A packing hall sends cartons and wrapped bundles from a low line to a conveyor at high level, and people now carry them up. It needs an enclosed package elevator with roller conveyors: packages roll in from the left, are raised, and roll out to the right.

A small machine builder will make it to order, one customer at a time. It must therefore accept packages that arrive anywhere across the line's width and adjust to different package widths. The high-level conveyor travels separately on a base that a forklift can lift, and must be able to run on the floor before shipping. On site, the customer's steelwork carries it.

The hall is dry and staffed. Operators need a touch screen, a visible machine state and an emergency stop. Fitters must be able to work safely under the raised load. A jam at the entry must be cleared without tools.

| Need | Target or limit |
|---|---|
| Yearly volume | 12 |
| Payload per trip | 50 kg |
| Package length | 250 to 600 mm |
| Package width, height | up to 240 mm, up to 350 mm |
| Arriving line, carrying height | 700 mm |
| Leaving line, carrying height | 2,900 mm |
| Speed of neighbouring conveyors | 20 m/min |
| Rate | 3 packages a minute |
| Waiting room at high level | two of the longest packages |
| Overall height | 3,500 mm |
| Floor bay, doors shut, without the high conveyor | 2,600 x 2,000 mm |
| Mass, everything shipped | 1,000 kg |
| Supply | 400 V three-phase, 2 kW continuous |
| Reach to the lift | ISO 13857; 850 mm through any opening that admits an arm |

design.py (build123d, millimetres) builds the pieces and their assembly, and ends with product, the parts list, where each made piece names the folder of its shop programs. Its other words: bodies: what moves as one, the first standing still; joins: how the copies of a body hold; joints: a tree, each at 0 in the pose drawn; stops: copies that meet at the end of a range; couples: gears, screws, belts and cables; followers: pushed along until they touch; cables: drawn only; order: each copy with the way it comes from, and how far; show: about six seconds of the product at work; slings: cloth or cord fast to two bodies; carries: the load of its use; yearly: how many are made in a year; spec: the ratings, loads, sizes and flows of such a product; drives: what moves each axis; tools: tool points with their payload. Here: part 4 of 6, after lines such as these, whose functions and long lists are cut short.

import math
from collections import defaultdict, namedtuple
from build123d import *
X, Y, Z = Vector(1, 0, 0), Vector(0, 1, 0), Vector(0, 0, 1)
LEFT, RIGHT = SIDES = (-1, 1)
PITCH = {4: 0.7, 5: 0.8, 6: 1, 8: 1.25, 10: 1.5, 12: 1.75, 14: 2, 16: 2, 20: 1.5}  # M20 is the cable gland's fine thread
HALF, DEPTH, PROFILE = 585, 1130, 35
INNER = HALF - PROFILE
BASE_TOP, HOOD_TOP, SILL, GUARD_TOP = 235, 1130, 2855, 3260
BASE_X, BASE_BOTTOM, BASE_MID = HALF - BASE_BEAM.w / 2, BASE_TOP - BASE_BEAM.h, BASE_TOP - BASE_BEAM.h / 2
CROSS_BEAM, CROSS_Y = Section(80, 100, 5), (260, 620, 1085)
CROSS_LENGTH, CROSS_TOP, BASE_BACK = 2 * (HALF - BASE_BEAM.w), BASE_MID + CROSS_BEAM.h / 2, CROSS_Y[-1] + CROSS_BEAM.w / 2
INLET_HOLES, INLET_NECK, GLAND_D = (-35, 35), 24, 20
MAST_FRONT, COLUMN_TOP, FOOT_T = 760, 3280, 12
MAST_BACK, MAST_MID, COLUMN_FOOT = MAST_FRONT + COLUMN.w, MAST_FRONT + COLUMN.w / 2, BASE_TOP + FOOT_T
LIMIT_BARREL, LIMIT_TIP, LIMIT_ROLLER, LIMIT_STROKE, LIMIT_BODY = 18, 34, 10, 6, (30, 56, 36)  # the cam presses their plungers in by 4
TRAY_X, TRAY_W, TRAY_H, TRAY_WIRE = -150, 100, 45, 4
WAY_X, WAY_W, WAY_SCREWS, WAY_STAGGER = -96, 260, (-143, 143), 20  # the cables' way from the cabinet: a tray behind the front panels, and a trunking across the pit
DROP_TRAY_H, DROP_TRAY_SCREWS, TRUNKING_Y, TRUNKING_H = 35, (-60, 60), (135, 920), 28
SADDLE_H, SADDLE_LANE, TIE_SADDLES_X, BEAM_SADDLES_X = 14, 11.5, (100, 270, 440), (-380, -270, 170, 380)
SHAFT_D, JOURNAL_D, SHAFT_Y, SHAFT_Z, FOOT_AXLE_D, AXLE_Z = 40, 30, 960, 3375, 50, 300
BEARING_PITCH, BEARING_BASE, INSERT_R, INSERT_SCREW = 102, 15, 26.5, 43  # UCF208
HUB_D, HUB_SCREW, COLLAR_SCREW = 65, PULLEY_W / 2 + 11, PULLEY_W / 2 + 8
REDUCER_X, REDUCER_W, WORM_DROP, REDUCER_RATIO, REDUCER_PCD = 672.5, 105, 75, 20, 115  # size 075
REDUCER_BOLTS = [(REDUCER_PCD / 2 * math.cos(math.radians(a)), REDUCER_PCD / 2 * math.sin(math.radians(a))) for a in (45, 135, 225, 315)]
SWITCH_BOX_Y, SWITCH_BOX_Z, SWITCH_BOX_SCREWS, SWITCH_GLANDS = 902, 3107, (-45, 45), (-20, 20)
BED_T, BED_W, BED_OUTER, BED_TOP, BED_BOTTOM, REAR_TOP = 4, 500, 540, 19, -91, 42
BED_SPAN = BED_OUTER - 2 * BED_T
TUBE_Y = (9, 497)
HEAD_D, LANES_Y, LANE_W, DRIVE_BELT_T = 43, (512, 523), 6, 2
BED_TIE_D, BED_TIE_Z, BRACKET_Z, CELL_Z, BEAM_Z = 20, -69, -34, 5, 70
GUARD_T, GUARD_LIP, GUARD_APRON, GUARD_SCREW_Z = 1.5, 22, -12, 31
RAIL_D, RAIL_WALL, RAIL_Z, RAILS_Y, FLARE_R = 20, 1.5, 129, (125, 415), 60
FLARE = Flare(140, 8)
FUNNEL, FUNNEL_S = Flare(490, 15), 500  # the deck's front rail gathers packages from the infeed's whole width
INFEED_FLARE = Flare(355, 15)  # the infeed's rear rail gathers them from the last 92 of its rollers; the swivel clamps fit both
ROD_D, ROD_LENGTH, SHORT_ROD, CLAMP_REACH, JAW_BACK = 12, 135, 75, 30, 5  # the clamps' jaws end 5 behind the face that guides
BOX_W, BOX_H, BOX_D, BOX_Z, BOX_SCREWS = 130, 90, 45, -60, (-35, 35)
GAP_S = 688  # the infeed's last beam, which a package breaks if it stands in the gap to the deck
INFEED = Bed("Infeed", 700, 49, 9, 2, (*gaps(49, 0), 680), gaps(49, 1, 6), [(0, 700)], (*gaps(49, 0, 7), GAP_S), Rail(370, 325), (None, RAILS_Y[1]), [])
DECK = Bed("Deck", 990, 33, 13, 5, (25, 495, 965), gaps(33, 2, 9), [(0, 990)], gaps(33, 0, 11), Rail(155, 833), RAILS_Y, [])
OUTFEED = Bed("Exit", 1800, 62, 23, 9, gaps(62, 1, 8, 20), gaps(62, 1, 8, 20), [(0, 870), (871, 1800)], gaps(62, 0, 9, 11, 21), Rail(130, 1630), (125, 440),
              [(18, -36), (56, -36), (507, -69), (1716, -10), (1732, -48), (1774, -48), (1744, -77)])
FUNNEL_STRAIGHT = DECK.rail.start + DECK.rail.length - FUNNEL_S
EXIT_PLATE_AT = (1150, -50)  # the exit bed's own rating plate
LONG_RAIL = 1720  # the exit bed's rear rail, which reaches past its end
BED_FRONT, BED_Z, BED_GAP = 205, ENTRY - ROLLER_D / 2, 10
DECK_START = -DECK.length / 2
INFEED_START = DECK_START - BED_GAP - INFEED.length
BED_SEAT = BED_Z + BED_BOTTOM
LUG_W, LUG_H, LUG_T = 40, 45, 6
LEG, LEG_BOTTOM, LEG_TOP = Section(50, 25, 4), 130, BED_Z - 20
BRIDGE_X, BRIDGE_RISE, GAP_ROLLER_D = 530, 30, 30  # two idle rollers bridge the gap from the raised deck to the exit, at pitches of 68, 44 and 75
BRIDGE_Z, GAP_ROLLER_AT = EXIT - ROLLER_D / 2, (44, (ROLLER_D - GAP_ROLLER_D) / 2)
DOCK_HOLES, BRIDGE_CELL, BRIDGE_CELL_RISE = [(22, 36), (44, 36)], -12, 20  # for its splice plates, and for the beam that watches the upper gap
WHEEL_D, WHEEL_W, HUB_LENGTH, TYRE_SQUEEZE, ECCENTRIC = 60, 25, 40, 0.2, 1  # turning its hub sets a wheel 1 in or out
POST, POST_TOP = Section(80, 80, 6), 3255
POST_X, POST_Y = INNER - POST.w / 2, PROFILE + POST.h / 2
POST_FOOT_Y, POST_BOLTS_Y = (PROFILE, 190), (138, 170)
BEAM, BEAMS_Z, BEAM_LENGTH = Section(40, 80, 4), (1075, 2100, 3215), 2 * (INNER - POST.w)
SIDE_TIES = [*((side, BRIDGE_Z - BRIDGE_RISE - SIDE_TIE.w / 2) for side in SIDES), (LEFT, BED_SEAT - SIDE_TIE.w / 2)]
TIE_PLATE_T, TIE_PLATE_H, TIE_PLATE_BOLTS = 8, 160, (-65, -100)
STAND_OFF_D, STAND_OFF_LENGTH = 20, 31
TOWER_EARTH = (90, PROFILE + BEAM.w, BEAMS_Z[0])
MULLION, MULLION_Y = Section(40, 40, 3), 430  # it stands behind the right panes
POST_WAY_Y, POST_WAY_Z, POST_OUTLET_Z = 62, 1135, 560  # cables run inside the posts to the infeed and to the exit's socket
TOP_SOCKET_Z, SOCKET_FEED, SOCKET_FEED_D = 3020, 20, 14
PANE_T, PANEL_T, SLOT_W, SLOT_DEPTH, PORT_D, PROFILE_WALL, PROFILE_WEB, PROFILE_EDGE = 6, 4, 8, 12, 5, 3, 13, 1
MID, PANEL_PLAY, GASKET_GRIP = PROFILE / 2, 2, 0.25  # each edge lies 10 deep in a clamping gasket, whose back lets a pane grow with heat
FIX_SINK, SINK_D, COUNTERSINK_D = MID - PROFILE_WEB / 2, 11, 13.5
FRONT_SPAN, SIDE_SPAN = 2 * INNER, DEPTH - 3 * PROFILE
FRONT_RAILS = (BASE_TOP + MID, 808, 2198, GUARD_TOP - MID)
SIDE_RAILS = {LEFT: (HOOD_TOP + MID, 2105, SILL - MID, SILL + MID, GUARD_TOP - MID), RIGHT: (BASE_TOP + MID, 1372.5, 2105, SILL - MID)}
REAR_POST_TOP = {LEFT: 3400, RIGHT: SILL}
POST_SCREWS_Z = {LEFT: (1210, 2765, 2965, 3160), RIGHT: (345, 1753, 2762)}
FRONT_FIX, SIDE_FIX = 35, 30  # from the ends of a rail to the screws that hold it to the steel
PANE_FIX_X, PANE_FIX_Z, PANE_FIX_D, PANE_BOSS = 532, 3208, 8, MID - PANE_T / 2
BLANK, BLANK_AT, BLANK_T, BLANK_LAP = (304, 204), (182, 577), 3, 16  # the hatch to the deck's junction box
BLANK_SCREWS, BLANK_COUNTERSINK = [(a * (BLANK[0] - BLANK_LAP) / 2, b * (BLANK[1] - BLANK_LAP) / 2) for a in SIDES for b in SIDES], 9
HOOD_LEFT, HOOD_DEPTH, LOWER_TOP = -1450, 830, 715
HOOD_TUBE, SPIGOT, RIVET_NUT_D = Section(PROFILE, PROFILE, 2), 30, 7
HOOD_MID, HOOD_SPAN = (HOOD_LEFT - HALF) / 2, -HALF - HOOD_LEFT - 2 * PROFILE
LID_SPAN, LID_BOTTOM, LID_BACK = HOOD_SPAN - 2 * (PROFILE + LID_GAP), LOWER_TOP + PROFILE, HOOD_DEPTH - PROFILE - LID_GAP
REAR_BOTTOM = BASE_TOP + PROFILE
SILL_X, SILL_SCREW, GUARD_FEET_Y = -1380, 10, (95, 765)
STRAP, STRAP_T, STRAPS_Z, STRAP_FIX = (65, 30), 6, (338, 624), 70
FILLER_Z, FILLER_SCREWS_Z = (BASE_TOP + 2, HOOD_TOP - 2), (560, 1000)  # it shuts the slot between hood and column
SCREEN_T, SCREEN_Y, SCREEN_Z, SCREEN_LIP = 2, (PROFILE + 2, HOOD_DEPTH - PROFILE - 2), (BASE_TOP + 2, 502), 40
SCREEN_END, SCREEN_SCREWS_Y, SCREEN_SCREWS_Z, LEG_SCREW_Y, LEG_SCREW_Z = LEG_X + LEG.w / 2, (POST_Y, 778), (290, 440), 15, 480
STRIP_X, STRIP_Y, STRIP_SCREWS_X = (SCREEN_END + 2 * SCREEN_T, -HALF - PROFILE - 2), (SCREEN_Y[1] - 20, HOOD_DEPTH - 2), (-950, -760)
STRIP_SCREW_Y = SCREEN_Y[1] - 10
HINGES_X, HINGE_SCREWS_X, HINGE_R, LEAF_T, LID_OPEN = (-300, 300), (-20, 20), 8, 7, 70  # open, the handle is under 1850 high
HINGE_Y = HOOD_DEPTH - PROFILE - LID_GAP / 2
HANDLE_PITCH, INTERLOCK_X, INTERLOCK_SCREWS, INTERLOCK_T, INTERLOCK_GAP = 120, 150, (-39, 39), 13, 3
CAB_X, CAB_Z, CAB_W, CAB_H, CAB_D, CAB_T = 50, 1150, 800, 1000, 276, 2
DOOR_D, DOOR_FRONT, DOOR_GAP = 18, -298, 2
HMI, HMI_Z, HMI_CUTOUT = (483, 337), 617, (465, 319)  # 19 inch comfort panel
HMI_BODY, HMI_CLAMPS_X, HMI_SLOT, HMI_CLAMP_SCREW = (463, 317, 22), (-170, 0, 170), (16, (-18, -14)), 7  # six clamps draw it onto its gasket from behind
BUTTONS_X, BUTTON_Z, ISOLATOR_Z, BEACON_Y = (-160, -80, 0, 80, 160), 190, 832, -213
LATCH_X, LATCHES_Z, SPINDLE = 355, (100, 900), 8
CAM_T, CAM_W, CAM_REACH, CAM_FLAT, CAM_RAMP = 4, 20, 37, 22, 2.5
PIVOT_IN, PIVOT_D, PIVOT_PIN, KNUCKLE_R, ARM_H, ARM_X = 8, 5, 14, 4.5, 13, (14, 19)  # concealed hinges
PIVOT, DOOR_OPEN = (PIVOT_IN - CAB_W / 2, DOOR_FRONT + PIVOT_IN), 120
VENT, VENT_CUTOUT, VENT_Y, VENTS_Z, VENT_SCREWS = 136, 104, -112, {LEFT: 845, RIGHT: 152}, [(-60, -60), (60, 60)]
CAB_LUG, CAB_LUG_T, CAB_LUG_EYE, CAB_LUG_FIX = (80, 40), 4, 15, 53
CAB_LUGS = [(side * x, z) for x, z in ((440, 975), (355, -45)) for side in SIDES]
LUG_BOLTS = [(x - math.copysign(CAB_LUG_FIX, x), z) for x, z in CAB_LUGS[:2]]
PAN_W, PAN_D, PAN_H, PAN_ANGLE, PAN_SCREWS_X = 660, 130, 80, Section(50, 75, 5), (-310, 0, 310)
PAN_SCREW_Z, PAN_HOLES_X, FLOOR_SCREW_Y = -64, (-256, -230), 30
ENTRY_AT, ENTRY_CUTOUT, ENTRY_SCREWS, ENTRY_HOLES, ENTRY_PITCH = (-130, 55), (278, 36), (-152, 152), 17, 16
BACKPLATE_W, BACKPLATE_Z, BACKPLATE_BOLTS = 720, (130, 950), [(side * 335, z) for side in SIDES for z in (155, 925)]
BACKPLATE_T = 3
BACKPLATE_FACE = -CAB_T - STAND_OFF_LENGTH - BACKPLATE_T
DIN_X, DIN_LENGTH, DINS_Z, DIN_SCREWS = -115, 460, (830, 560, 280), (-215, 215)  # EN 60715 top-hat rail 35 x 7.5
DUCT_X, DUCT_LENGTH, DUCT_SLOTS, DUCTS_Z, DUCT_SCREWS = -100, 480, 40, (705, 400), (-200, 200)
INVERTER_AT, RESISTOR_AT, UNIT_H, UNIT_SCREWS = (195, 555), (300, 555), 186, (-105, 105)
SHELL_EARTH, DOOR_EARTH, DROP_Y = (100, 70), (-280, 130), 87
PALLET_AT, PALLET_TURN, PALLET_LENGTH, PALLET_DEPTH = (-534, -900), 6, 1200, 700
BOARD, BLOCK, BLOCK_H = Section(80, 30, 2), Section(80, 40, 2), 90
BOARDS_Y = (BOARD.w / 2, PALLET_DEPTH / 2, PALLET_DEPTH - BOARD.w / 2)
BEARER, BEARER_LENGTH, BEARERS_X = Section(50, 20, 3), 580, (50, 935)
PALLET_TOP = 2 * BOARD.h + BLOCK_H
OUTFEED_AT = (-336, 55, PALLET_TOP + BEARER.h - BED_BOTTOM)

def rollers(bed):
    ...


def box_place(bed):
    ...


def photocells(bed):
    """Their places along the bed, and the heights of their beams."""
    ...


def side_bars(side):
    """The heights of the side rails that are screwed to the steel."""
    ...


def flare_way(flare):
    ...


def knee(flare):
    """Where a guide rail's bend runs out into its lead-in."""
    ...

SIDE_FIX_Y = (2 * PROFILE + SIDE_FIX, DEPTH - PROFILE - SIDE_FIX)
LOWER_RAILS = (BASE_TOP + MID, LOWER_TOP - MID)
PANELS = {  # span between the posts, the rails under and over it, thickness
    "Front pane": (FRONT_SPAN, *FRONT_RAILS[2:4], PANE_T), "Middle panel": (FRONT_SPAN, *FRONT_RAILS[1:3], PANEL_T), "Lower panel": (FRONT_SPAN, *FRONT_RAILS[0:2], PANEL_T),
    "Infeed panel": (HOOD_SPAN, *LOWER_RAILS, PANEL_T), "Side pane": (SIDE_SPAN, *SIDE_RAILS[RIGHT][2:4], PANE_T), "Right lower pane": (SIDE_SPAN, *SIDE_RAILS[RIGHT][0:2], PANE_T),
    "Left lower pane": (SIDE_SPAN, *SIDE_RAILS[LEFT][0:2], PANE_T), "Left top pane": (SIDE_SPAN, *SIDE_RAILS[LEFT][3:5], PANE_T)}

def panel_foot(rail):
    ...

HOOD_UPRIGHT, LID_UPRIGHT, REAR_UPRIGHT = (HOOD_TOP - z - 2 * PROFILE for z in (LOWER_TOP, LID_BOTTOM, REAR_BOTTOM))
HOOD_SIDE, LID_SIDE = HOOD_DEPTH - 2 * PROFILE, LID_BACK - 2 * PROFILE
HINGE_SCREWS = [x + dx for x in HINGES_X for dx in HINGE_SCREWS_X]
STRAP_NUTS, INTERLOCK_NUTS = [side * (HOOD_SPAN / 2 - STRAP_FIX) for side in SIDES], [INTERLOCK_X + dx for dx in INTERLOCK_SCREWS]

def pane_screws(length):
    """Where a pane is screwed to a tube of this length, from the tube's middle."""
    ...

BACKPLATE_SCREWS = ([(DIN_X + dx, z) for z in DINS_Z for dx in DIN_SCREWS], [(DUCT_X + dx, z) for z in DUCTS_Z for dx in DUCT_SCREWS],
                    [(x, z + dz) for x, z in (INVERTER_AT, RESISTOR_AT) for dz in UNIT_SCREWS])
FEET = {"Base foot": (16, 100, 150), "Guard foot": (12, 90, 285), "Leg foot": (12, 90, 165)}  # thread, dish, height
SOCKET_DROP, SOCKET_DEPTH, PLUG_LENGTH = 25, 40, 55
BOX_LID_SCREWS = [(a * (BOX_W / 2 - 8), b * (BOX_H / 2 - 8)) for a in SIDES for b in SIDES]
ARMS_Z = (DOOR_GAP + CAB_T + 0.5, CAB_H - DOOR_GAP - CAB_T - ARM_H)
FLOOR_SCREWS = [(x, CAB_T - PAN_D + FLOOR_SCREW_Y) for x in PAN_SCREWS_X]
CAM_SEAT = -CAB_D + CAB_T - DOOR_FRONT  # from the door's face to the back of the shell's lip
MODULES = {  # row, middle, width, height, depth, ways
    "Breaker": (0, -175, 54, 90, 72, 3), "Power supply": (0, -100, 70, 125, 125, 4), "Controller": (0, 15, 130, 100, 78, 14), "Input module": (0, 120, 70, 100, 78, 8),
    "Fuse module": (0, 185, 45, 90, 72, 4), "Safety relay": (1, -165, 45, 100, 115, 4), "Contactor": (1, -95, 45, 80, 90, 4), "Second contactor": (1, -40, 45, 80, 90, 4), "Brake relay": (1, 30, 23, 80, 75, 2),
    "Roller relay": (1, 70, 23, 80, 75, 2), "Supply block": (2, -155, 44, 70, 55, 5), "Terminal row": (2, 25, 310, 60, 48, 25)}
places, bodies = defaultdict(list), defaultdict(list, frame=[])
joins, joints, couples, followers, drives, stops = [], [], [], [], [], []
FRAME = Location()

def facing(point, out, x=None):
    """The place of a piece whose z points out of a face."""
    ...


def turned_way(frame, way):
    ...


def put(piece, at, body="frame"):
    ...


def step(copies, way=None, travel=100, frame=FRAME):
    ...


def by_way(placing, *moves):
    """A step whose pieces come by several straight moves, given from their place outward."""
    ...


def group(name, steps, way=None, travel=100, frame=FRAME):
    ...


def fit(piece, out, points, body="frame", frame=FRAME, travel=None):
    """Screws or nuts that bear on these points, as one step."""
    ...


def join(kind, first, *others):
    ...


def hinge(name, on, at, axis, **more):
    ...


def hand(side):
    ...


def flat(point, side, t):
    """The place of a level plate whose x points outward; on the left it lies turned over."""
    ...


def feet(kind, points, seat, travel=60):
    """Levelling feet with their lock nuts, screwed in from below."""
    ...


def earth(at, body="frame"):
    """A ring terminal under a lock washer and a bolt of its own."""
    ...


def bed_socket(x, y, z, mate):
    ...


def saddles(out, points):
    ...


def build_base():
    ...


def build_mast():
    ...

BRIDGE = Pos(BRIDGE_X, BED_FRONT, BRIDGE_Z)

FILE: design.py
def build_bridge():
    """The two idle rollers, and the beam that watches the gap before them."""
    name, gap = "bridge roller", BRIDGE * Pos(GAP_ROLLER_AT[0], 0, GAP_ROLLER_AT[1])
    tube = put("Roller tube", BRIDGE * facing((0, TUBE_Y[0], 0), Y), name)
    caps = [step([put(cap, BRIDGE, name), put(sleeve, BRIDGE)], way, 50) for cap, sleeve, way in (("Bearing cap", "Cap sleeve", -Y), ("Drive head", "Head sleeve", Y))]
    join("press", tube, *(cap["put"][0] for cap in caps))
    axle = step(put("Roller axle", BRIDGE * facing((0, BED_T, 0), Y)), Y, BED_SPAN + 10)
    steps = group(name, [step(tube), *caps, axle], Z) + [step([put("Gap roller", gap, "gap roller"), put("Gap axle", gap)], Z)]
    for roller, at, bolt in ((name, BRIDGE, "Bolt M8x16"), ("gap roller", gap, "Bolt M6x12")):
        hinge(roller, "frame", (at * Pos(0, BED_OUTER / 2, 0)).position, Y)
        steps += [fit(bolt, way, [(0, y, 0)], frame=at) for way, y in ((-Y, 0), (Y, BED_OUTER))]
    for piece, way, y, z in (("Photocell", -Y, 0, CELL_Z), ("Narrow reflector", Y, BED_OUTER, GUARD_SCREW_Z)):
        at = BRIDGE * facing((BRIDGE_CELL, y, BRIDGE_CELL_RISE + z), way, -way.Y * X)
        steps += [step(put(piece, at), way, 20), fit("Button screw M4x6", Z, [(0, 0, 2)], frame=at)]
    return steps


def fit_cable_ways():
    """On the front frame: the drop tray, the saddles, the grommets of the posts, and the socket for the fitted exit conveyor."""
    back, inside = PROFILE + BEAM.w, INNER - POST.w + POST.wall
    steps = [step(put("Drop tray", Pos(WAY_X, back, CROSS_TOP) * Rot(Z=180)), Y), fit("Button screw M6x8", Y, [(WAY_X + dx, back + 2, BEAMS_Z[0]) for dx in DROP_TRAY_SCREWS], travel=50),
             *saddles(Z, [(x, back - BEAM.w / 2, BEAMS_Z[0] + BEAM.h / 2) for x in BEAM_SADDLES_X]), fit("Grommet", -X, [(POST.wall - INNER, POST_WAY_Y, POST_OUTLET_Z)])]
    return steps + [fit("Grommet", -side * X, [(side * inside, POST_WAY_Y, POST_WAY_Z)]) for side in SIDES] + bed_socket(POST_X, PROFILE + POST.h, TOP_SOCKET_Z, "Socket cap")


TOWER_RING = facing(TOWER_EARTH, Y, -X) * Pos(0, 0, STAND_OFF_LENGTH)


def build_front_frame():
    posts = {side: put(hand(side) + " frame post", Pos(side * POST_X, POST_Y, COLUMN_FOOT)) for side in SIDES}
    beams = [put("Cable beam" if z == BEAMS_Z[0] else "Frame beam", Pos(-BEAM_LENGTH / 2, PROFILE + BEAM.w / 2, z)) for z in BEAMS_Z]
    steps, bolts = [step(posts.values()), step(beams, -Y)], []
    for side, post in posts.items():
        foot = put("Post foot", flat((BASE_X, 0, BASE_TOP), side, FOOT_T))
        pane_boss = put("Pane boss", facing((side * PANE_FIX_X, PROFILE, PANE_FIX_Z), -Y))
        join("weld", post, foot, pane_boss, *beams)
        steps += [step(foot, -Z), step(pane_boss, -Y)]
        bolts += [(side * BASE_X, y, COLUMN_FOOT) for y in POST_BOLTS_Y]
    ties = []
    for side, z in SIDE_TIES:
        tie, plate = put("Side tie", Pos(side * BASE_X, PROFILE + POST.h, z)), put("Tie plate", facing((side * BASE_X, MAST_FRONT, z), -Y))
        join("weld", tie, posts[side], plate)
        steps += [step(tie, Y), step(plate, Y)]
        ties.append(tie)
    lug = put("Bed lug", facing((INFEED_START + INFEED.ties[1], BED_FRONT, BED_SEAT), -Y))
    bridge_lugs = [put("Bridge lug", facing((BRIDGE_X, BED_FRONT + y, BRIDGE_Z), -Y)) for y in (BED_T, BED_OUTER)]
    join("weld", ties[2], lug)
    mullion, sole = put("Mullion", Pos(BASE_X, MULLION_Y, BASE_TOP + TIE_PLATE_T)), put("Tie plate", Pos(BASE_X, MULLION_Y, BASE_TOP))
    join("weld", ties[1], mullion, *bridge_lugs)
    join("weld", mullion, sole)
    stand_offs, stud = [put("Stand-off", facing((CAB_X + x, PROFILE, CAB_Z + z), -Y)) for x, z in CAB_LUGS], put("Stand-off", facing(TOWER_EARTH, Y))
    for stand_off, carrier in zip([*stand_offs, stud], (beams[1], posts[RIGHT], beams[0], beams[0], beams[0])):
        join("weld", stand_off, carrier)
    steps += [step([lug, *bridge_lugs], Z), step(mullion, X), step(sole, -Z), step(stand_offs, -Y), step(stud, Y), *earth(TOWER_RING), *build_bridge(), *fit_cable_ways()]
    return group("front frame", steps, -Y, 400) + [
        fit("Bolt M6x16", Z, [(BASE_X, MULLION_Y + dy, BASE_TOP + TIE_PLATE_T) for dy in TIE_PLATE_BOLTS]),
        fit("Button screw M6x10", Z, [(WAY_X + dx, CROSS_Y[0] - WAY_STAGGER, CROSS_TOP + TRAY_WIRE) for dx in WAY_SCREWS]),
        fit("Cap screw M8x20", Z, bolts, travel=60), fit("Bolt M6x16", -Y, [(side * BASE_X, MAST_FRONT - TIE_PLATE_T, z + dz) for side, z in SIDE_TIES for dz in TIE_PLATE_BOLTS])]


def bed_tie(frame, s, body):
    return put("Bed tie", frame * facing((s, BED_T, BED_TIE_Z), Y), body)


def build_bed(bed, frame, body, late=(), without=()):
    """A roller bed, stacked up on its rear plate. late: the ties' bolts that wait for the bed's supports, as (s, front); without: the ties that wait with their bolts."""
    def at(s, y=0, z=0):
        return frame * Pos(s, y, z)

    def screws(piece, out, points):
        return fit(piece, out, points, body, frame)

    def slide(copies, way, travel):
        return step(copies, way, travel, frame)

    label, axis = bed.name.lower(), turned_way(frame, Y)
    axles, heads, tubes, caps, wheels = [], [], [], [], []
    for n, s in enumerate(rollers(bed)):
        name = f"{label} rollers" if n == bed.motor else f"{label} roller {n + 1}"
        hinge(name, body, at(s, BED_OUTER / 2).position, axis)
        if n == bed.motor:
            motor = [put("Roller motor", at(s), body), put("Motor roller", at(s), name)]
            drives.append({"joint": name, "by": motor, "rated": 2.4, "peak": 6, "speed": 760})
            wheels.append((name, motor[1]))
            continue
        tube, head, cap = put("Roller tube", frame * facing((s, TUBE_Y[0], 0), Y), name), put("Drive head", at(s), name), put("Bearing cap", at(s), name)
        join("press", tube, head, cap)
        axles.append(put("Roller axle", frame * facing((s, BED_T, 0), Y), body))
        heads += [head, put("Head sleeve", at(s), body)]
        caps += [cap, put("Cap sleeve", at(s), body)]
        tubes.append(tube)
        wheels.append((name, head))
    belts = [put("Roller belt", frame * facing((s, LANES_Y[n % 2], 0), -Y), body) for n, s in enumerate(rollers(bed)[:-1])]
    for n, belt in enumerate(belts):
        driver, follower = (wheels[n], wheels[n + 1]) if n >= bed.motor else (wheels[n + 1], wheels[n])
        couples.append({"follows": follower[0], "drive": driver[0], "between": [follower[1], driver[1]], "belt": belt})
    ties_s = [s for s in bed.ties if s not in without]
    ties = [bed_tie(frame, s, body) for s in ties_s]
    drive_s, zone = rollers(bed)[bed.motor], []
    if bed is OUTFEED:
        zone.append(slide(sensor := put("Zone sensor", at(bed.ties[-1], BED_OUTER / 2, BED_TIE_Z), body), -Y, BED_OUTER))
        join("clamp", sensor, ties[-1])
    steps = [step(put(bed.name + " rear plate", frame * facing((0, BED_OUTER, 0), -Y), body)), slide(axles + ties, -Y, 50), *zone, slide(motor, -Y, 50),
             screws("Bolt M8x16", Y, [(s, BED_OUTER, 0) for s in rollers(bed)] + [(s, BED_OUTER, BED_TIE_Z) for s in ties_s if (s, False) not in late]),
             slide(heads, -Y, 560), {"put": belts, "in_place": "threaded"}, slide(tubes, -Y, 520), slide(caps, -Y, 50),
             slide(put(bed.name + " front plate", frame * facing((0, BED_T, 0), -Y), body), -Y, 50),
             screws("Bolt M8x16", -Y, [(s, 0, 0) for s in rollers(bed) if s != drive_s] + [(s, 0, BED_TIE_Z) for s in ties_s if (s, True) not in late]),
             screws("Nut M12", -Y, [(drive_s, 0, 0)])]
    # Guide rails on their brackets
    rails = []
    for way, face, rail_y in zip((-Y, Y), (0, BED_OUTER), bed.rails_y):
        if rail_y is None:
            continue
        turn = Rot(Z=0 if face == 0 else 180)
        steps += [slide([put("Rail bracket", at(s, face, BRACKET_Z) * turn, body) for s in bed.brackets], way, 30),
                  screws("Bolt M8x25", way, [(s, face + 10 * way.Y, BRACKET_Z) for s in bed.brackets]),
                  screws("Nut M8", -way, [(s, face - BED_T * way.Y, BRACKET_Z) for s in bed.brackets])]
        piece, start, length, flare = bed.name + " rail", *bed.rail, INFEED_FLARE if bed is INFEED else FLARE
        if bed is OUTFEED and way == Y:
            piece, length = "Exit rear rail", LONG_RAIL
        if bed is DECK and way == -Y:
            piece, start, length, flare = "Deck front rail", FUNNEL_S, FUNNEL_STRAIGHT, FUNNEL
        over = Rot(X=0 if face == 0 else 180)
        seat = at(start, rail_y, RAIL_Z) * over
        rail = put(piece, seat, body)
        ends = [(length * X, X), (knee(flare) + flare_way(flare) * flare.length, flare_way(flare))]
        plugs = [step(put("Rail plug", seat * facing(end, out, Z), body), out, 20, seat) for end, out in ends]
        join("press", rail, *(plug["put"][0] for plug in plugs))
        clamps, rods = [], []
        for s in bed.brackets:
            on_flare = s < start
            y = rail_y - way.Y * on_flare * (knee(flare).Y + (s - start - knee(flare).X) * math.tan(math.radians(flare.angle)))
            clamps.append(step(put("Swivel clamp" if on_flare else "Rail clamp", at(s, y, RAIL_Z) * over, body), flare_way(flare) if on_flare else X, bed.length, seat))
            rods.append(put("Short rod" if on_flare else "Rail rod", frame * facing((s, y + CLAMP_REACH * way.Y, RAIL_Z), way), body))
        if piece == "Exit rear rail":
            clamps.append(slide(put("Rail reflector", at(start + length - 12, rail_y, RAIL_Z) * turn, body), X, 100))
        join("clamp", rail, *(clamp["put"][0] for clamp in clamps))
        rails += group(f"{label} rail {len(rails) // 4 + 1}", [step(rail), *clamps, *plugs], Z, 100, frame)
        rails += [slide(rods, way, 160), slide([put("Clamp lever", frame * facing((s - ROD_D / 2, face + 25 * way.Y, RAIL_Z), -X, Z if s < start else way), body) for s in bed.brackets], -X, 30)]
    guards = [put(bed.name + (" end guard" if n else " belt guard"), at(start, BED_W), body) for n, (start, end) in enumerate(bed.guards)]
    steps += [slide(guard, Z, 70) for guard in guards]
    lip = BED_OUTER + GUARD_T
    if bed is not OUTFEED:
        steps += [slide([put("Narrow reflector" if s == GAP_S else "Reflector", frame * facing((s, lip, GUARD_SCREW_Z), Y, -X), body) for s in bed.screws], Y, 20),
                  slide([put("Photocell" if beam == BEAM_Z else "Height photocell", frame * facing((s, 0, CELL_Z), -Y), body) for s, beam in photocells(bed)], -Y, 20),
                  screws("Button screw M4x6", -Y, [(s, -2, CELL_Z) for s, _ in photocells(bed)]), screws("Button screw M4x8", Y, [(s, lip + 2, GUARD_SCREW_Z) for s in bed.screws])]
    else:
        plate = put("Exit rating plate", frame * facing((EXIT_PLATE_AT[0], 0, EXIT_PLATE_AT[1]), -Y), body)
        join("glue", plate, "Exit front plate-1")
        steps += [screws("Button screw M4x6", Y, [(s, lip, GUARD_SCREW_Z) for s in bed.screws]), slide(plate, -Y, 20)]
    box = frame * facing((box_place(bed), 0, BOX_Z), -Y)
    return steps + rails + [
        slide(put("Junction box", box, body), -Y, 30), slide(put("Driver card", box * Pos(0, 0, 3), body), -Y, 60), fit("Button screw M4x12", Z, [(x, 0, 8) for x in BOX_SCREWS], body, box),
        slide(put("Junction lid", box * Pos(0, 0, BOX_D), body), -Y, 30), fit("Button screw M4x16", Z, [(x, y, BOX_D + 6) for x, y in BOX_LID_SCREWS], body, box)]


INFEED_BED, DECK_BED, SCREEN = Pos(INFEED_START, BED_FRONT, BED_Z), Pos(DECK_START, BED_FRONT, BED_Z), Pos(-INNER, 0, SCREEN_Z[1])


def build_deck():
    """Its end ties share their bolts with the carriage's lugs, so each is slid in from its end once the deck lies on the arms."""
    frame, ends = DECK_BED, (DECK.ties[0], DECK.ties[-1])
    built, placing = group("deck", build_bed(DECK, frame, "carriage", without=ends))
    steps = [built, by_way(placing, 65 * Z, -900 * Y)]
    for side, s in zip(SIDES, ends):
        front, rear = (fit("Bolt M8x20", way, [(s, y, BED_TIE_Z)], "carriage", frame) for way, y in ((-Y, -LUG_T), (Y, BED_OUTER + LUG_T)))
        steps += [step(bed_tie(frame, s, "carriage"), side * X, 60), front, by_way(rear, 22 * Y, 400 * Z, -900 * Y)]
    return steps


def build_infeed():
    frame, (leg_s, lug_s) = INFEED_BED, INFEED.ties
    steps = build_bed(INFEED, frame, "frame", [(leg_s, True), (leg_s, False), (lug_s, True)])
    x = INFEED_START + leg_s
    for way, face in ((-Y, BED_FRONT), (Y, BED_FRONT + BED_OUTER)):
        at = Pos(x, face, LEG_BOTTOM) * Rot(Z=180 if way == -Y else 0)
        leg, sole = put("Leg", at), put("Leg sole", at)
        join("weld", leg, sole)
        number = len(places["Leg"])
        foot = group(f"leg foot {number}", feet("Leg foot", [(x, face + way.Y * (LEG.h + 5))], LEG_BOTTOM - FOOT_T), -Z, 60)
        steps += group(f"leg {number}", [step(leg), step(sole, -Z), *foot], way, 50)
        steps += [fit("Bolt M8x20", way, [(x, face + LEG.wall * way.Y, BED_Z + z) for z in (BED_TIE_Z, BRACKET_Z)]), fit("Nut M8", -way, [(x, face - BED_T * way.Y, BED_Z + BRACKET_Z)])]
    return group("infeed", steps, Z, 700) + [
        by_way(fit("Bolt M8x20", -Y, [(lug_s, -LUG_T, BED_TIE_Z)], frame=frame), -22 * Y, -100 * X, -400 * Y), step(put("Pit screen", SCREEN), -Y, 900),
        fit("Button screw M6x8", -X, [(-INNER - SCREEN_T, y, z) for y in SCREEN_SCREWS_Y for z in SCREEN_SCREWS_Z]),
        fit("Button screw M5x8", X, [(SCREEN_END + SCREEN_T, y, LEG_SCREW_Z) for y in (BED_FRONT - LEG_SCREW_Y, BED_FRONT + BED_OUTER + LEG_SCREW_Y)])]


def glazed_panel(piece, centre, along, out, lower):
    """A panel with its gasket wound round it, slid in along the slots."""
    span, _, _, t = PANELS[piece]
    at = facing(centre + Z * panel_foot(lower) - out * t / 2, out, along)
    sheet = put(piece, at)
    return group(sheet.lower(), [step(sheet), {"put": [put(piece + " gasket", at)], "in_place": "wound"}], along, span + 30)


def guard_frame(centre, along, out, span, foot, posts, rails, panels, caps=()):
    """Two posts, the rails between them (piece, height, way of the slot) and the panel over each rail."""
    centre, reach = Vector(*centre, 0), span / 2 + MID
    ends = [put(piece, facing(centre + along * k * reach + Z * foot, Z, -k * along)) for piece, k in zip(posts, SIDES)]
    bars = [put(piece, facing(centre + Z * z - (way := slot.cross(-out)) * span / 2, way, slot)) for piece, z, slot in rails]
    sheets = [s for piece, (_, z, _) in zip(panels, rails) if piece for s in glazed_panel(piece, centre, along, out, z)]
    screws = [fit("Sunk screw M6x50", along * k, [centre + along * k * (reach + MID) + Z * z for _, z, _ in rails]) for k in SIDES]
    tops = [put("Post cap", Pos(centre + along * k * reach + Z * z)) for k, z in zip(SIDES, caps)]
    for cap, post in zip(tops, ends):
        join("press", cap, post)
    steps = [step(ends[0]), *(step(bar, along, 30) for bar in bars), screws[0], *sheets, step(ends[1], along, 30), screws[1]]
    return steps + [step(tops, Z, 20)] * bool(tops)


def build_guard():
    steps, middle = [], (DEPTH + PROFILE) / 2
    kinds = {LEFT: (["Left rear post", "Left side post"], HOOD_TOP, ["Left lower pane", "Side pane", None, "Left top pane"], (REAR_POST_TOP[LEFT], GUARD_TOP)),
             RIGHT: (["Right side post", "Right rear post"], BASE_TOP, ["Right lower pane", "Side pane", "Side pane"], (SILL, SILL))}
    for side, (posts, foot, panes, caps) in kinds.items():
        heights = SIDE_RAILS[side]
        rails = [("Side edge rail", heights[0], Z), *(("Side bar", z, Z) for z in side_bars(side)), ("Side edge rail", heights[-1], -Z)]
        frame = guard_frame((side * (INNER + MID), middle), side * Y, side * X, SIDE_SPAN, foot, posts, rails, panes, caps)
        steps += group(hand(side).lower() + " guard", frame, side * X, 100)
        steps.append(fit("Cap screw M6x30", side * X, [(side * (HALF - FIX_SINK), y, z) for y in SIDE_FIX_Y for z in side_bars(side)]))
    bottom, low, high, top = FRONT_RAILS
    rails = [("Front edge rail", bottom, Z), ("Front bar", low, Z), ("Front bar", high, Z), ("Front edge rail", top, -Z)]
    frame = guard_frame((0, MID), X, -Y, FRONT_SPAN, BASE_TOP, ["Left front post", "Right front post"], rails, ["Lower panel", "Middle panel", "Front pane"], (GUARD_TOP, GUARD_TOP))
    hatch, caps = facing((BLANK_AT[0], MID - PANEL_T / 2, BLANK_AT[1]), -Y), fit("Hole cap", -Y, [(-INNER - MID, 0, z) for z in STRAPS_Z])
    join("press", "Left front post-1", *caps["put"])
    return steps + group("front guard", frame, -Y) + [
        step(put("Blank", hatch), -Y, 30), fit("Sunk screw M4x8", Z, [(a, b, BLANK_T) for a, b in BLANK_SCREWS], frame=hatch), caps,
        fit("Button screw M6x16", -Y, [(side * PANE_FIX_X, MID - PANE_T / 2, PANE_FIX_Z) for side in SIDES]),
        fit("Cap screw M6x30", -Y, [(side * (INNER - FRONT_FIX), FIX_SINK, z) for side in SIDES for z in (low, high)]),
        fit("Cap screw M6x35", -Y, [(side * (INNER + MID), FIX_SINK, z) for side in SIDES for z in POST_SCREWS_Z[side]])]


def rivet_nuts(tube, out, places_along, body="frame"):
    """Sets the nuts in one wall of a hood tube, as one step."""
    piece, number = tube.rsplit("-", 1)
    middle = places[piece][int(number) - 1].position
    along = Z if "upright" in piece else Y if "side" in piece else X
    nuts = fit("Rivet nut", out, [middle + out * MID + along * s for s in places_along], body)
    join("crimp", tube, *nuts["put"])
    return nuts


def hood_side(side, half, bottom, back, upright, rail, body):
    """The front upright and top rail of one side of the hood or its lid, with the two front elbows."""
    x, top = HOOD_MID + side * half, HOOD_TOP - MID
    low, high = put("Elbow", facing((x, MID, bottom + MID), Z, -side * X), body), put("Elbow", facing((x, MID, top), -Z, Y), body)
    post, bar = put(upright, Pos(x, MID, (bottom + HOOD_TOP) / 2), body), put(rail, Pos(x, back / 2, top), body)
    join("press", post, low, high)
    join("press", bar, high)
    return low, post, bar, [step(high), step(post, -Z, 50), step(low, -Z, 50), step(bar, Y, 50)]


def build_hood():
    half, top, rear, low_z = HOOD_SPAN / 2 + MID, HOOD_TOP - MID, HOOD_DEPTH - MID, REAR_BOTTOM + MID
    rails = [put("Hood front rail", Pos(HOOD_MID, MID, LOWER_TOP + MID)), put("Hood rear rail", Pos(HOOD_MID, rear, top)), put("Hood low rail", Pos(HOOD_MID, rear, low_z))]
    sides = {}
    for side in SIDES:
        x = HOOD_MID + side * half
        elbow, _, bar, steps = hood_side(side, half, LOWER_TOP, HOOD_DEPTH, "Hood upright", "Hood side rail", "frame")
        corner = put("Corner", facing((x, rear, top), -Z, X if side == LEFT else -Y))
        post, heel = put("Hood rear upright", Pos(x, rear, (REAR_BOTTOM + HOOD_TOP) / 2)), put("Elbow", facing((x, rear, low_z), Z, -side * X))
        join("press", corner, bar, post, rails[1])
        join("press", heel, post, rails[2])
        join("press", elbow, rails[0])
        sides[side] = steps + [step(corner, Y, 50), step(post, -Z, 50), step(heel, -Z, 50), rivet_nuts(post, Y, pane_screws(REAR_UPRIGHT))]
    middle = (REAR_BOTTOM + HOOD_TOP) / 2
    switch = facing((HOOD_MID + INTERLOCK_X, PROFILE, LOWER_TOP + MID), Y, -X)
    return sides[LEFT] + [step(rails, X, 50)] + group("hood right side", sides[RIGHT], X, 50) + [
        rivet_nuts(rails[0], Y, STRAP_NUTS + INTERLOCK_NUTS), rivet_nuts(rails[1], Z, HINGE_SCREWS),
        step(put("Rear pane", facing((HOOD_MID, HOOD_DEPTH, middle), Y, -X)), Y, 20),
        fit("Button screw M5x10", Y, [(HOOD_MID + side * half, HOOD_DEPTH + PANEL_T, middle + s) for side in SIDES for s in pane_screws(REAR_UPRIGHT)]),
        step(put("Interlock switch", switch), Y, 20), fit("Cap screw M5x20", Z, [(x, 0, INTERLOCK_T) for x in INTERLOCK_SCREWS], frame=switch)]


def build_lid():
    half, top, rear, z = LID_SPAN / 2 + MID, HOOD_TOP - MID, LID_BACK - MID, LID_BOTTOM + MID
    rails = [put("Lid front rail", Pos(HOOD_MID, MID, z), "hood"), put("Lid rear rail", Pos(HOOD_MID, rear, top), "hood")]
    sides = {}
    for side in SIDES:
        elbow, post, bar, steps = hood_side(side, half, LID_BOTTOM, LID_BACK, "Lid upright", "Lid side rail", "hood")
        corner = put("Elbow", facing((HOOD_MID + side * half, rear, top), -Y, -side * X), "hood")
        join("press", corner, bar, rails[1])
        join("press", elbow, rails[0])
        sides[side] = steps + [step(corner, Y, 50), rivet_nuts(post, Y, pane_screws(LID_UPRIGHT), "hood"), rivet_nuts(bar, Z, pane_screws(LID_SIDE), "hood")]
    middle, switch = (LID_BOTTOM + HOOD_TOP) / 2, facing((HOOD_MID + INTERLOCK_X, PROFILE, z), Y)
    steps = sides[LEFT] + [step(rails, X, 50)] + group("lid right side", sides[RIGHT], X, 50) + [
        rivet_nuts(rails[0], Y, INTERLOCK_NUTS, "hood"), rivet_nuts(rails[1], Z, HINGE_SCREWS, "hood"),
        step(put("Lid front pane", facing((HOOD_MID, PROFILE, middle), Y, -X), "hood"), Y, 20),
        fit("Button screw M5x10", Y, [(HOOD_MID + side * half, PROFILE + PANEL_T, middle + s) for side in SIDES for s in pane_screws(LID_UPRIGHT)], "hood"),
        step(put("Lid top pane", Pos(HOOD_MID, LID_BACK / 2, HOOD_TOP), "hood"), Z, 20),
        fit("Button screw M5x10", Z, [(HOOD_MID + side * half, LID_BACK / 2 + s, HOOD_TOP + PANEL_T) for side in SIDES for s in pane_screws(LID_SIDE)], "hood"),
        step(put("Handle", Pos(HOOD_MID, 0, z), "hood"), -Y, 20), fit("Cap screw M6x16", Y, [(HOOD_MID + side * HANDLE_PITCH / 2, HOOD_TUBE.wall, z) for side in SIDES], "hood", travel=60),
        step(put("Interlock actuator", switch, "hood"), Y, 20), fit("Cap screw M5x20", Z, [(x, 0, INTERLOCK_T) for x in INTERLOCK_SCREWS], "hood", switch)]
    pins = [Pos(HOOD_MID + x, HINGE_Y, HOOD_TOP + HINGE_R) for x in HINGES_X]
    leaves = [name for pin in pins for name in (put("Fixed leaf", pin), put("Lid leaf", pin, "hood"))]
    hinge("hood", "frame", (HOOD_MID, HINGE_Y, HOOD_TOP + HINGE_R), -X, range=[0, LID_OPEN], holds_by=leaves[:2])
    stops.extend([{"joint": "hood", "at": 0, "between": [rails[0], "Hood front rail-1"]}, {"joint": "hood", "at": LID_OPEN, "between": [leaves[1], leaves[0]]}])
    return group("lid", steps, Z, 400) + [step(leaves, Z, 60)] + [
        fit("Button screw M5x16", Z, [(HOOD_MID + x, y, HOOD_TOP + LEAF_T) for x in HINGE_SCREWS], body) for body, y in (("hood", rear), ("frame", HOOD_DEPTH - MID))]


def build_infeed_guard():
    bottom, top = LOWER_RAILS
    lower = guard_frame((HOOD_MID, MID), X, -Y, HOOD_SPAN, BASE_TOP, ["Infeed left post", "Infeed right post"],
                        [("Infeed bottom rail", bottom, Z), ("Infeed top rail", top, -Z)], ["Infeed panel"])
    sill = [step(put("Guard sill", Pos(SILL_X, 0, bottom))), *group("guard feet", feet("Guard foot", [(SILL_X, y) for y in GUARD_FEET_Y], BASE_TOP), -Z, 70)]
    straps = [HOOD_MID + x for x in STRAP_NUTS]
    back, post = PROFILE + STRAP_T, -HALF - MID
    steps = lower + group("sill", sill, Y, 50) + [fit("Cap screw M6x35", -Y, [(SILL_X, FIX_SINK, bottom)])] + group("hood", build_hood(), Z, 100) + [
        by_way(fit("Cap screw M6x16", Z, [(SILL_X + SILL_SCREW, HOOD_DEPTH - MID, REAR_BOTTOM + HOOD_TUBE.wall)]), 60 * Z, -200 * Y, 1000 * Z),
        step([put("Strap", facing((x, PROFILE, top), Y, Z)) for x in straps], Y, 20),
        fit("Cap screw M6x30", -Y, [(x, FIX_SINK, top) for x in straps]), fit("Button screw M5x12", Y, [(x, back, top + PROFILE) for x in straps])]
    return [step([put("Strap", facing((post, PROFILE, z), Y, X)) for z in STRAPS_Z], Y, 20), fit("Button screw M6x30", Y, [(post + PROFILE, back, z) for z in STRAPS_Z])] + group("infeed guard", steps, -X, 1000) + [
        fit("Cap screw M6x30", -Y, [(post, FIX_SINK, z) for z in STRAPS_Z]),
        step(put("Hood filler", Pos(-INNER - MID, HOOD_DEPTH - MID, FILLER_Z[0])), Y, 60),
        by_way(fit("Cap screw M6x45", -X, [(-HALF - HOOD_TUBE.wall, HOOD_DEPTH - MID, z) for z in FILLER_SCREWS_Z]), -190 * X, -40 * Y, 1000 * Z),
        by_way(step(put("Screen strip", SCREEN)), 10 * Z, -300 * Y, -900 * X), fit("Button screw M4x6", Z, [(x, STRIP_SCREW_Y, SCREEN_Z[1] + SCREEN_T) for x in STRIP_SCREWS_X])] + build_lid()


CABINET = Pos(CAB_X, 0, CAB_Z)
BACKPLATE = CABINET * facing((0, BACKPLATE_FACE, 0), -Y)
DOOR = CABINET * facing((0, DOOR_FRONT, 0), -Y)
SHELL_RING, DOOR_RING = BACKPLATE * Pos(*SHELL_EARTH, -BACKPLATE_T), DOOR * facing((*DOOR_EARTH, -CAB_T - STAND_OFF_LENGTH), -Z)


def build_backplate():
    rail_screws, duct_screws, unit_screws = BACKPLATE_SCREWS
    rails = [put("DIN rail", BACKPLATE * Pos(DIN_X, z)) for z in DINS_Z]
    steps = [step(put("Backplate", BACKPLATE * Pos(0, 0, -BACKPLATE_T))), step(rails, -Y, 20), fit("Button screw M4x6", Z, [(x, z, 1) for x, z in rail_screws], frame=BACKPLATE)]
    for name, (row, x, *_) in MODULES.items():
        module = put(name, BACKPLATE * Pos(DIN_X + x, DINS_Z[row]))
        join("clamp", module, rails[row])  # by its own clip; slid on from the end
        steps.append(step(module, X, DIN_LENGTH))
    return steps + [step([put("Duct", BACKPLATE * Pos(DUCT_X, z)) for z in DUCTS_Z] + [put("Inverter", BACKPLATE * Pos(*INVERTER_AT)), put("Braking resistor", BACKPLATE * Pos(*RESISTOR_AT))], -Y, 30),
                    fit("Button screw M4x6", Z, [(x, z, 2) for x, z in duct_screws], frame=BACKPLATE), fit("Button screw M4x8", Z, [(x, z, 3) for x, z in unit_screws], frame=BACKPLATE)]


def fit_out_door(door):
    def on_door(piece, x, z, lift=0, body="door"):
        return put(piece, DOOR * Pos(x, z, lift), body)

    def behind(piece, x, z, body="door"):
        return put(piece, DOOR * facing((x, z, -CAB_T), -Z), body)

    gasket = on_door("Door gasket", 0, 0, -CAB_T)
    labels = [on_door("Rating plate", -285, 952), on_door("Warning plate", 0, 918), on_door("Lock-out tag", -95, 900), on_door("Tie mount", -285, 316)]
    join("glue", door, gasket, *labels)  # the lock-out tag hangs on a tie
    screen = [on_door(piece, 0, HMI_Z) for piece in ("HMI housing", "HMI tape", "HMI mask", "HMI display", "HMI port cover", "HMI gasket")]
    case, tape, mask, display, port_cover, _ = screen
    join("glue", case, tape, port_cover)
    join("glue", tape, mask, display)  # an elastic bond, 0.5 thick
    collars = [on_door("Legend holder", x, BUTTON_Z) for x in BUTTONS_X[:-1]] + [on_door("Stop collar", BUTTONS_X[-1], BUTTON_Z)]
    buttons = [on_door(piece, x, BUTTON_Z, 2) for piece, x in zip(("Yellow button", "Key selector", "Green button", "White button", "Stop button"), BUTTONS_X)]
    steps = [step(gasket, Y, 30), *earth(DOOR_RING, "door"), step(labels + collars, -Y, 20), step(buttons, -Y, 30), step([behind("Contact block", x, BUTTON_Z) for x in BUTTONS_X], Y, 30),
             step(screen, -Y, 100)]
    for side in SIDES:
        edge = DOOR * Pos(0, HMI_Z + side * HMI_BODY[1] / 2) * Rot(Z=180 * (side < 0))
        clamps = [put("HMI clamp", edge * Pos(x, 0), "door") for x in HMI_CLAMPS_X]
        join("clamp", case, *clamps)
        steps += [step(clamps, Y, 20, edge), fit("Set screw M4x20", -Z, [(x, HMI_CLAMP_SCREW, -CAB_T - 20) for x in HMI_CLAMPS_X], "door", edge)]
    steps += [step([on_door("Main switch plate", 0, ISOLATOR_Z), on_door("Main switch knob", 0, ISOLATOR_Z, 10)], -Y, 30), step(behind("Main switch", 0, ISOLATOR_Z), Y, 30)]
    for name, z in zip(("lower latch", "upper latch"), LATCHES_Z):
        housing, spindle = on_door("Latch housing", LATCH_X, z), on_door("Latch spindle", LATCH_X, z, body=name)
        hinge(name, "door", (DOOR * Pos(LATCH_X, z)).position, Y, range=[0, 90], holds_by=[housing, spindle])
        steps += [step([housing, spindle], -Y, 40), step(behind("Panel nut", LATCH_X, z), Y, 30), step(on_door("Latch cam", LATCH_X, z, -CAM_SEAT - CAM_T, name), Y, 20),
                  fit("Button screw M5x10", -Z, [(LATCH_X, z, -CAM_SEAT - CAM_T)], name, DOOR)]
    return steps

def build_cabinet():
    def fixed(piece, at):
        return put(piece, CABINET * at)

    shell, door = fixed("Cabinet shell", FRAME), put("Door", DOOR, "door")
    angle, bracket = fixed("Bracket angle", Pos(0, CAB_T - PAN_D, 0) * Rot(Y=180)), fixed("Cabinet bracket", Pos(0, -PAN_D / 2, -PAN_H))
    lugs = [fixed("Cabinet lug", facing((x, CAB_LUG_T if x > 0 else 0, z), -Y if x > 0 else Y, X if x > 0 else -X)) for x, z in CAB_LUGS]
    join("weld", bracket, *lugs[2:])
    hinge("door", "frame", (CABINET * Pos(*PIVOT, CAB_H / 2)).position, -Z, range=[0, DOOR_OPEN], after={"lower latch": 90, "upper latch": 90}, holds_by="hand")
    stops.append({"joint": "door", "at": DOOR_OPEN, "between": [door, shell]})
    steps = [step(shell), step(lugs[:2], Y, 20), fit("Bolt M8x16", Y, [(x, CAB_LUG_T, z) for x, z in LUG_BOLTS], frame=CABINET),
             step(angle, -Z, 20), fit("Button screw M5x8", Z, [(x, y, CAB_T) for x, y in FLOOR_SCREWS], frame=CABINET)]
    steps += group("cabinet bracket", [step(bracket), step(lugs[2:], Y, 20)], -Z, 80) + [fit("Button screw M5x8", -Y, [(x, -PAN_D, PAN_SCREW_Z) for x in PAN_SCREWS_X], frame=CABINET)]
    entry = CABINET * facing((ENTRY_AT[0], -CAB_T, ENTRY_AT[1]), -Y)
    steps += [step(put("Cable entry", entry), -Y, 30), fit("Button screw M5x12", -Z, [(x, 0, -CAB_T) for x in ENTRY_SCREWS], frame=entry)]
    steps += group("backplate", build_backplate(), -Y, 320) + [fit("Bolt M8x16", Z, [(x, z, 0) for x, z in BACKPLATE_BOLTS], frame=BACKPLATE), *earth(SHELL_RING)]
    for side, piece in ((LEFT, "Outlet filter"), (RIGHT, "Filter fan")):
        seat = CABINET * facing((side * CAB_W / 2, VENT_Y, VENTS_Z[side]), side * X, side * Y)
        steps += [step(put(piece, seat), side * X, 80), by_way(fit("Button screw M4x10", -Z, [(a, b, -CAB_T) for a, b in VENT_SCREWS], frame=seat), -side * 50 * X, -400 * Y)]
    column = [("Beacon base", 0), ("Red lens", 127), ("Green lens", 180), ("Amber lens", 233), ("Beacon cap", 286)]
    steps += [step([fixed(piece, Pos(0, BEACON_Y, CAB_H + z)) for piece, z in column], Z, 30), by_way(fit("Panel nut", -Z, [(0, BEACON_Y, CAB_H - CAB_T)], frame=CABINET), -50 * Z, -200 * Y)]
    hung = group("cabinet", steps, -Y, 100) + [fit("Bolt M8x20", -Y, [(x, 0, z) for x, z in CAB_LUGS], frame=CABINET)]
    built, placing = group("door", [step(door), *fit_out_door(door)])
    pins = [fit("Hinge pin", way, [(*PIVOT, z)], frame=CABINET) for way, z in ((-Z, ARMS_Z[0]), (Z, ARMS_Z[1] + ARM_H))]
    join("press", shell, *(pin["put"][0] for pin in pins))
    return hung + [built, by_way(placing, -18 * X, -300 * Y), *pins]


PALLET = Pos(*PALLET_AT, 0) * Rot(Z=PALLET_TURN)
EXIT_BED = PALLET * Pos(OUTFEED_AT)


def build_pallet():
    """The exit conveyor lies here for shipping. At work it is spliced to the bridge lugs, is plugged in beside them, and stands on the line's own supports"""
    def on_pallet(piece, at):
        return put(piece, PALLET * at)

    end, high = BLOCK.h / 2, PALLET_TOP - BOARD.h / 2
    skids, boards = ([on_pallet("Pallet board", Pos(0, y, z)) for y in BOARDS_Y] for z in (BOARD.h / 2, high))
    blocks = [[on_pallet("Pallet block", Pos(x, y, BOARD.h) * Rot(Z=turn)) for x, turn in ((end, 90), (PALLET_LENGTH / 2, 0), (PALLET_LENGTH - end, 90))] for y in BOARDS_Y]
    for skid, board, row in zip(skids, boards, blocks):
        join("weld", skid, *row)
        join("weld", board, *row)
    fillers = []
    for n in range(2):
        for x in (BOARD.w / 2, PALLET_LENGTH - BOARD.w / 2):
            fillers.append(on_pallet("Pallet filler", Pos(x, BOARDS_Y[n] + BOARD.w / 2, high) * Rot(Z=90)))
            join("weld", fillers[-1], *boards[n:n + 2])
    bearers = [on_pallet("Pallet bearer", facing((x, OUTFEED_AT[1] - 15, PALLET_TOP + BEARER.h), Y)) for x in BEARERS_X]
    for bearer in bearers:
        join("weld", bearer, *boards[:2])
    steps = [step(skids), step([b for row in blocks for b in row], Z), step(boards, Z), step(fillers, Z), step(bearers, Z)]
    steps += group("exit conveyor", build_bed(OUTFEED, EXIT_BED, "frame"), Z, 100)
    for plate in ("Exit front plate-1", "Exit rear plate-1"):
        join("rests", plate, *bearers)
    return group("pallet", steps, -Y, 600)


order = build_base() + build_mast() + build_deck() + build_front_frame() + build_infeed() + build_guard() + build_infeed_guard() + build_cabinet() + build_pallet()


# ================================================================ What each piece is

GREY, CABINET_GREY, BLUE_PANE = "#9aa7b3 paint", "#dfe2dc paint", "clear #1f8fbe plastic"
BLACK, LIGHT = "black plastic", "#d9dcd6 plastic"
MADE = {
    ("mild steel S235", GREY): "Base beam, Cross beam, Rear beam, Front angle, Slot bar, Angle seat, Skirt, Skirt corner, Left nose, Right nose, Left column, Right column, Guide tube, Column foot, Take-up plate, Stop plate, "
                               "Left head plate, Right head plate, Pillar, Mast tie, Top tie, Limit rail, Position rail, Cheek, Yoke, Flag, Limit cam, Strike pad, Catch, Bed lug, Left frame post, Right frame post, "
                               "Post foot, Frame beam, Cable beam, Side tie, Mullion, Tie plate, Bridge lug, Stand-off, Pane boss, Leg, Leg sole",
    ("mild steel S235", "dark grey paint"): "Torque plate",
    ("steel DC01", GREY): "Foot guard, Head cover, Lower back panel, Middle back panel, Upper back panel, Pit screen, Screen strip",
    ("mild steel S235", "zinc steel"): "Bearing spacer, Shaft washer, Strap, Roller axle, Pallet board, Pallet filler, Pallet block, Pallet bearer",
    ("mild steel S235", "#7d8a86 paint"): "Roller tube",
    ("steel C45", "zinc steel"): "Head shaft, Foot axle",
    ("aluminium 6063-T6", "aluminium"): "Left front post, Right front post",
    ("aluminium 6063-T6", "anodised aluminium"): "Front edge rail, Front bar, Left side post, Left rear post, Right side post, Right rear post, Side edge rail, Side bar, "
                                                 "Infeed left post, Infeed right post, Infeed top rail, Infeed bottom rail, Guard sill, Hood filler, Hood front rail, Hood upright, Hood side rail, Hood rear rail, "
                                                 "Hood rear upright, Hood low rail, Lid front rail, Lid upright, Lid side rail, Lid rear rail",
    ("aluminium 5052-H32", GREY): "Middle panel, Lower panel, Blank, Infeed panel",
    ("PC", BLUE_PANE): "Front pane, Side pane, Right lower pane, Left lower pane, Left top pane",
    ("PC", "clear"): "Lid front pane, Lid top pane, Rear pane",
    ("stainless steel 304", "stainless steel"): "Infeed front plate, Infeed rear plate, Deck front plate, Deck rear plate, Exit front plate, Exit rear plate, Infeed belt guard, Deck belt guard, "
                                                "Exit belt guard, Exit end guard, Bed tie, Rail rod, Short rod, Infeed rail, Deck rail, Deck front rail, Exit rail, Exit rear rail",
    ("steel DC01", CABINET_GREY): "Cabinet bracket",
    ("mild steel S235", CABINET_GREY): "Cabinet lug, Bracket angle",
    ("galvanised steel DX51D", "zinc steel"): "Backplate",
}
STANDARDS = {"Cap screw": "ISO4762", "Button screw": "ISO7380", "Bolt": "ISO4017", "Nut": "ISO4032", "Set screw": "ISO4026", "Sunk screw": "ISO10642"}
# These sizes clamp less than their diameter in places, so they are bought with a nylon locking patch on the thread. It holds without preload,
# can be undone for service, leaves the other flank bare for the earth bolts, and doesn't harm the panes as a liquid lock would
PATCHED = ("Bolt M5x12, Bolt M6x12, Bolt M8x16, Bolt M8x20, Bolt M10x25, Cap screw M6x16, Button screw M4x6, Button screw M4x8, Button screw M5x8, Button screw M5x10, "
           "Button screw M6x8, Button screw M6x10, Button screw M6x12, Button screw M8x12")


def thread(male, d, start, end, pitch=None):
    return {"male": male, "d": d, "pitch": pitch or PITCH[d], "from": list(start), "to": list(end)}


def tapped(d, points, start, end):
    return [thread(False, d, (x, y, start), (x, y, end)) for x, y in points]


def bought(name, finish, material, grams, *threads):
    return {"bought": name, "finish": finish, "material": material, "grams": grams} | ({"threads": list(threads)} if threads else {})


def neck(length):
    return thread(True, 22, (0, 0, 0), (0, 0, -length), 1.5)


def collar(length):
    return thread(False, 22, (0, 0, 0), (0, 0, length), 1.5)


GEARMOTOR = "worm gearbox size 075, 20:1, bore 30, with brake motor 400 V 1.1 kW 1400 rpm IP55, spring brake 20 Nm"
MOTOR_ROLLER = "motor roller 50 x 532, brushless 24 V 32 W with planetary gear and Hall sensors, ribbed-belt head, IP54"
BEACON = "signal column 70 mm, three LED tiers, 24 V 5 W"
PANEL_PC = "touch panel 19 inch 24 V 32 W"
LOCAL_SWITCH, MAIN_HANDLE = "enclosed isolator switch, four poles, 400 V 16 A", "door handle for main switch, red and yellow"
PLAIN_CAP, GROOVED_CAP = "barbed roller bearing cap for tube 50 x 1.5 and axle 12, with sealed ball bearing", "barbed roller head for ribbed belts, for tube 50 x 1.5 and axle 12, with sealed ball bearing"
WHEEL, IDLER, FLANGE_UNIT = "polyurethane guide wheel 60 x 25 on a sealed ball bearing and an eccentric hub M10", "toothed idler 40 AT10/50 on sealed ball bearings, with locking collars", "flange bearing unit UCF208"
TORQUE_HINGE, LATCH = "counterbalanced torque hinge 80 x 64, spring set to 16 Nm, friction 4 Nm, with stop", "quarter-turn cabinet latch with friction detent"
FINAL_LIMIT = "safety limit switch with roller plunger and M12 barrel, two positively opening contacts, 24 V 3 A"
SERVICE_BOLT, GAP_ROLLER = "sliding bolt 16 x 220, stroke 30, with a detent at each end and a cross hole for a padlock", "conveyor roller 30 x 488 on sealed ball bearings, axle tapped M6"
ENCLOSURE = "steel enclosure 800 x 1000 x 300 IP55 with concealed hinges, cut-outs to order"
BOX_UNIT = "junction box 130 x 90 x 57 IP55 with cable gland and membrane entries"
STEEL, IRON, ALU, NYLON, ABS = "mild steel S235", "cast iron", "aluminium 6061-T6", "PA6", "ABS V0"
BOUGHT = {
    **{kind: bought(f"levelling foot M{d}, dish {dish} with two anchor holes, {height} high", "stainless steel", "stainless steel 304", 45 * d, thread(True, d, (0, 0, height), (0, 0, 40))) for kind, (d, dish, height) in FEET.items()},
    "Buffer": bought("cellular polyurethane buffer 50 x 50 with M8 stud, 60 J", "black rubber", "foam", 90, thread(True, 8, (0, 0, 0), (0, 0, -10))),
    "Key": bought("parallel key DIN 6885 A 12 x 8 x 50", "steel", "steel C45", 36), "Reducer key": bought("parallel key DIN 6885 A 8 x 7 x 70", "steel", "steel C45", 30),
    "Rivet nut": bought("knurled blind rivet nut M5 with flush head", "zinc steel", STEEL, 2, thread(False, 5, (0, 0, 0), (0, 0, -11))),
    "Panel nut": bought("lock nut M22 x 1.5", "zinc steel", STEEL, 8, collar(5)),
    "Sensor nut": bought("sensor lock nut M12 x 1", "chrome", "brass C360", 4, thread(False, 12, (0, 0, 0), (0, 0, 4), 1)),
    "Drive pulley": bought("timing pulley 40 AT10/50, bore 40 with keyway", "aluminium", ALU, 1750, thread(False, 8, (HUB_SCREW, HUB_D / 2, 0), (HUB_SCREW, SHAFT_D / 2, 0))),
    "Idler pulley": bought(IDLER, "aluminium", ALU, 1200), "Idler hub": bought(IDLER, "steel", STEEL, 1000, thread(False, 6, (COLLAR_SCREW, HUB_D / 2, 0), (COLLAR_SCREW, FOOT_AXLE_D / 2, 0))),
    "Lift belt": bought("toothed belt 50 AT10, steel-corded polyurethane, by the metre", "black rubber", "TPU", 1900),
    "Belt clamp": bought("toothed clamp plate 200 x 75 for belt 50 AT10", "aluminium", ALU, 850),
    "Bearing housing": bought(FLANGE_UNIT, "dark grey paint", IRON, 1260),
    "Bearing insert": bought(FLANGE_UNIT, "steel", "bearing steel 100Cr6", 640, thread(False, 8, (INSERT_R, 0, INSERT_SCREW), (SHAFT_D / 2, 0, INSERT_SCREW))),
    "End cover": bought("protective cover for the hollow shaft of a worm gearbox size 075", "#b9bcbd plastic", NYLON, 70),
    "Torque bush": bought("rubber buffer bush 40 x 12 for torque arms, bore 20", "black rubber", "rubber NR", 16),
    "Lock body": bought(SERVICE_BOLT, "zinc steel", STEEL, 550), "Lock bolt": bought(SERVICE_BOLT, "zinc steel", "steel C45", 375),
    "Limit switch": bought(FINAL_LIMIT, "#c8201a plastic", "PBT-GF30", 90, thread(True, 12, (0, 0, 0), (0, 0, LIMIT_BARREL), 1)), "Limit plunger": bought(FINAL_LIMIT, "steel", "steel C45", 12),
    "Guide wheel": bought(WHEEL, "#b5762a plastic", "TPU", 110), "Wheel hub": bought(WHEEL, "steel", STEEL, 140, *tapped(10, [(0, ECCENTRIC)], 0, 20)),
    "Reducer case": bought(GEARMOTOR, "aluminium", "aluminium A380", 5500, *[thread(False, 8, (side * REDUCER_W / 2, a, b), (side * (REDUCER_W / 2 - 16), a, b)) for side in SIDES for a, b in REDUCER_BOLTS]),
    "Worm wheel": bought(GEARMOTOR, "brass", "phosphor bronze", 2700), "Motor rotor": bought(GEARMOTOR, "steel", "steel C45", 6000),
    "Motor stator": bought(GEARMOTOR, "#77766f paint", "aluminium A380", 11000), "Motor brake": bought(GEARMOTOR, "blackened steel", STEEL, 3000), "Fan cover": bought(GEARMOTOR, "#77766f paint", "steel DC01", 700),
    "Local isolator": bought(LOCAL_SWITCH, LIGHT, ABS, 250, *tapped(6, [(0, y) for y in SWITCH_BOX_SCREWS], 0, 14)),
    "Isolator plate": bought(LOCAL_SWITCH, "#f2b50f plastic", ABS, 30), "Isolator knob": bought(LOCAL_SWITCH, "#c8201a plastic", ABS, 30),
    "Proximity switch": bought("inductive switch M12 x 1, 4 mm, 24 V PNP", "chrome", "brass C360", 25, thread(True, 12, (0, 0, 0), (0, 0, -52), 1)),
    "Cable tray": bought("wire cable tray 100 x 45", "zinc steel", STEEL, 2000), "Drop tray": bought("wire cable tray 260 x 35 with floor brackets", "zinc steel", STEEL, 1300),
    "Trunking": bought("steel cable trunking 260 x 28 with lid and fixing lugs", "zinc steel", STEEL, 3600), "Cable saddle": bought("twin cable saddle for two cables to 10", BLACK, NYLON, 6),
    "Cable hanger": bought("clamp and terminal housing for flat cable 34 x 4.2", BLACK, NYLON, 80),
    "Travelling cable": bought("flat travelling cable for lifts 12 x 0.75 mm2, 34 x 4.2, 2460 long", "black rubber", "rubber", 700),
    "Grommet": bought("rubber grommet 20 for hole 25", "black rubber", "rubber EPDM", 3),
    "Supply inlet": bought("straight inlet IEC 60309, five poles, 400 V 16 A", LIGHT, NYLON, 250),
    "Supply gland": bought("cable gland M20 x 1.5 with strain relief, for cable 12", "grey plastic", NYLON, 12, thread(True, GLAND_D, (0, 0, 0), (0, 0, -8))),
    "Bed socket": bought("surface socket M23, nine poles, 24 V 8 A, with cable grip", LIGHT, NYLON, 150, thread(True, 23, (0, -SOCKET_DROP, SOCKET_DEPTH / 2), (0, -SOCKET_DROP - 10, SOCKET_DEPTH / 2), 1)),
    "Bed plug": bought("keyed plug M23, nine poles, 24 V 8 A, with cable grip", "chrome", "brass C360", 90, thread(False, 23, (0, 0, 0), (0, 0, 10), 1)),
    "Socket cap": bought("screw cap for the idle socket M23", "grey plastic", NYLON, 5, thread(False, 23, (0, 0, 0), (0, 0, 10), 1)),
    "Ring terminal": bought("ring terminal M8 for 6 mm2", "zinc steel", "brass C360", 3), "Lock washer": bought("serrated lock washer DIN 6798 A 8.4", "zinc steel", STEEL, 1),
    "Bearing cap": bought(PLAIN_CAP, BLACK, NYLON, 35), "Cap sleeve": bought(PLAIN_CAP, "steel", STEEL, 20),
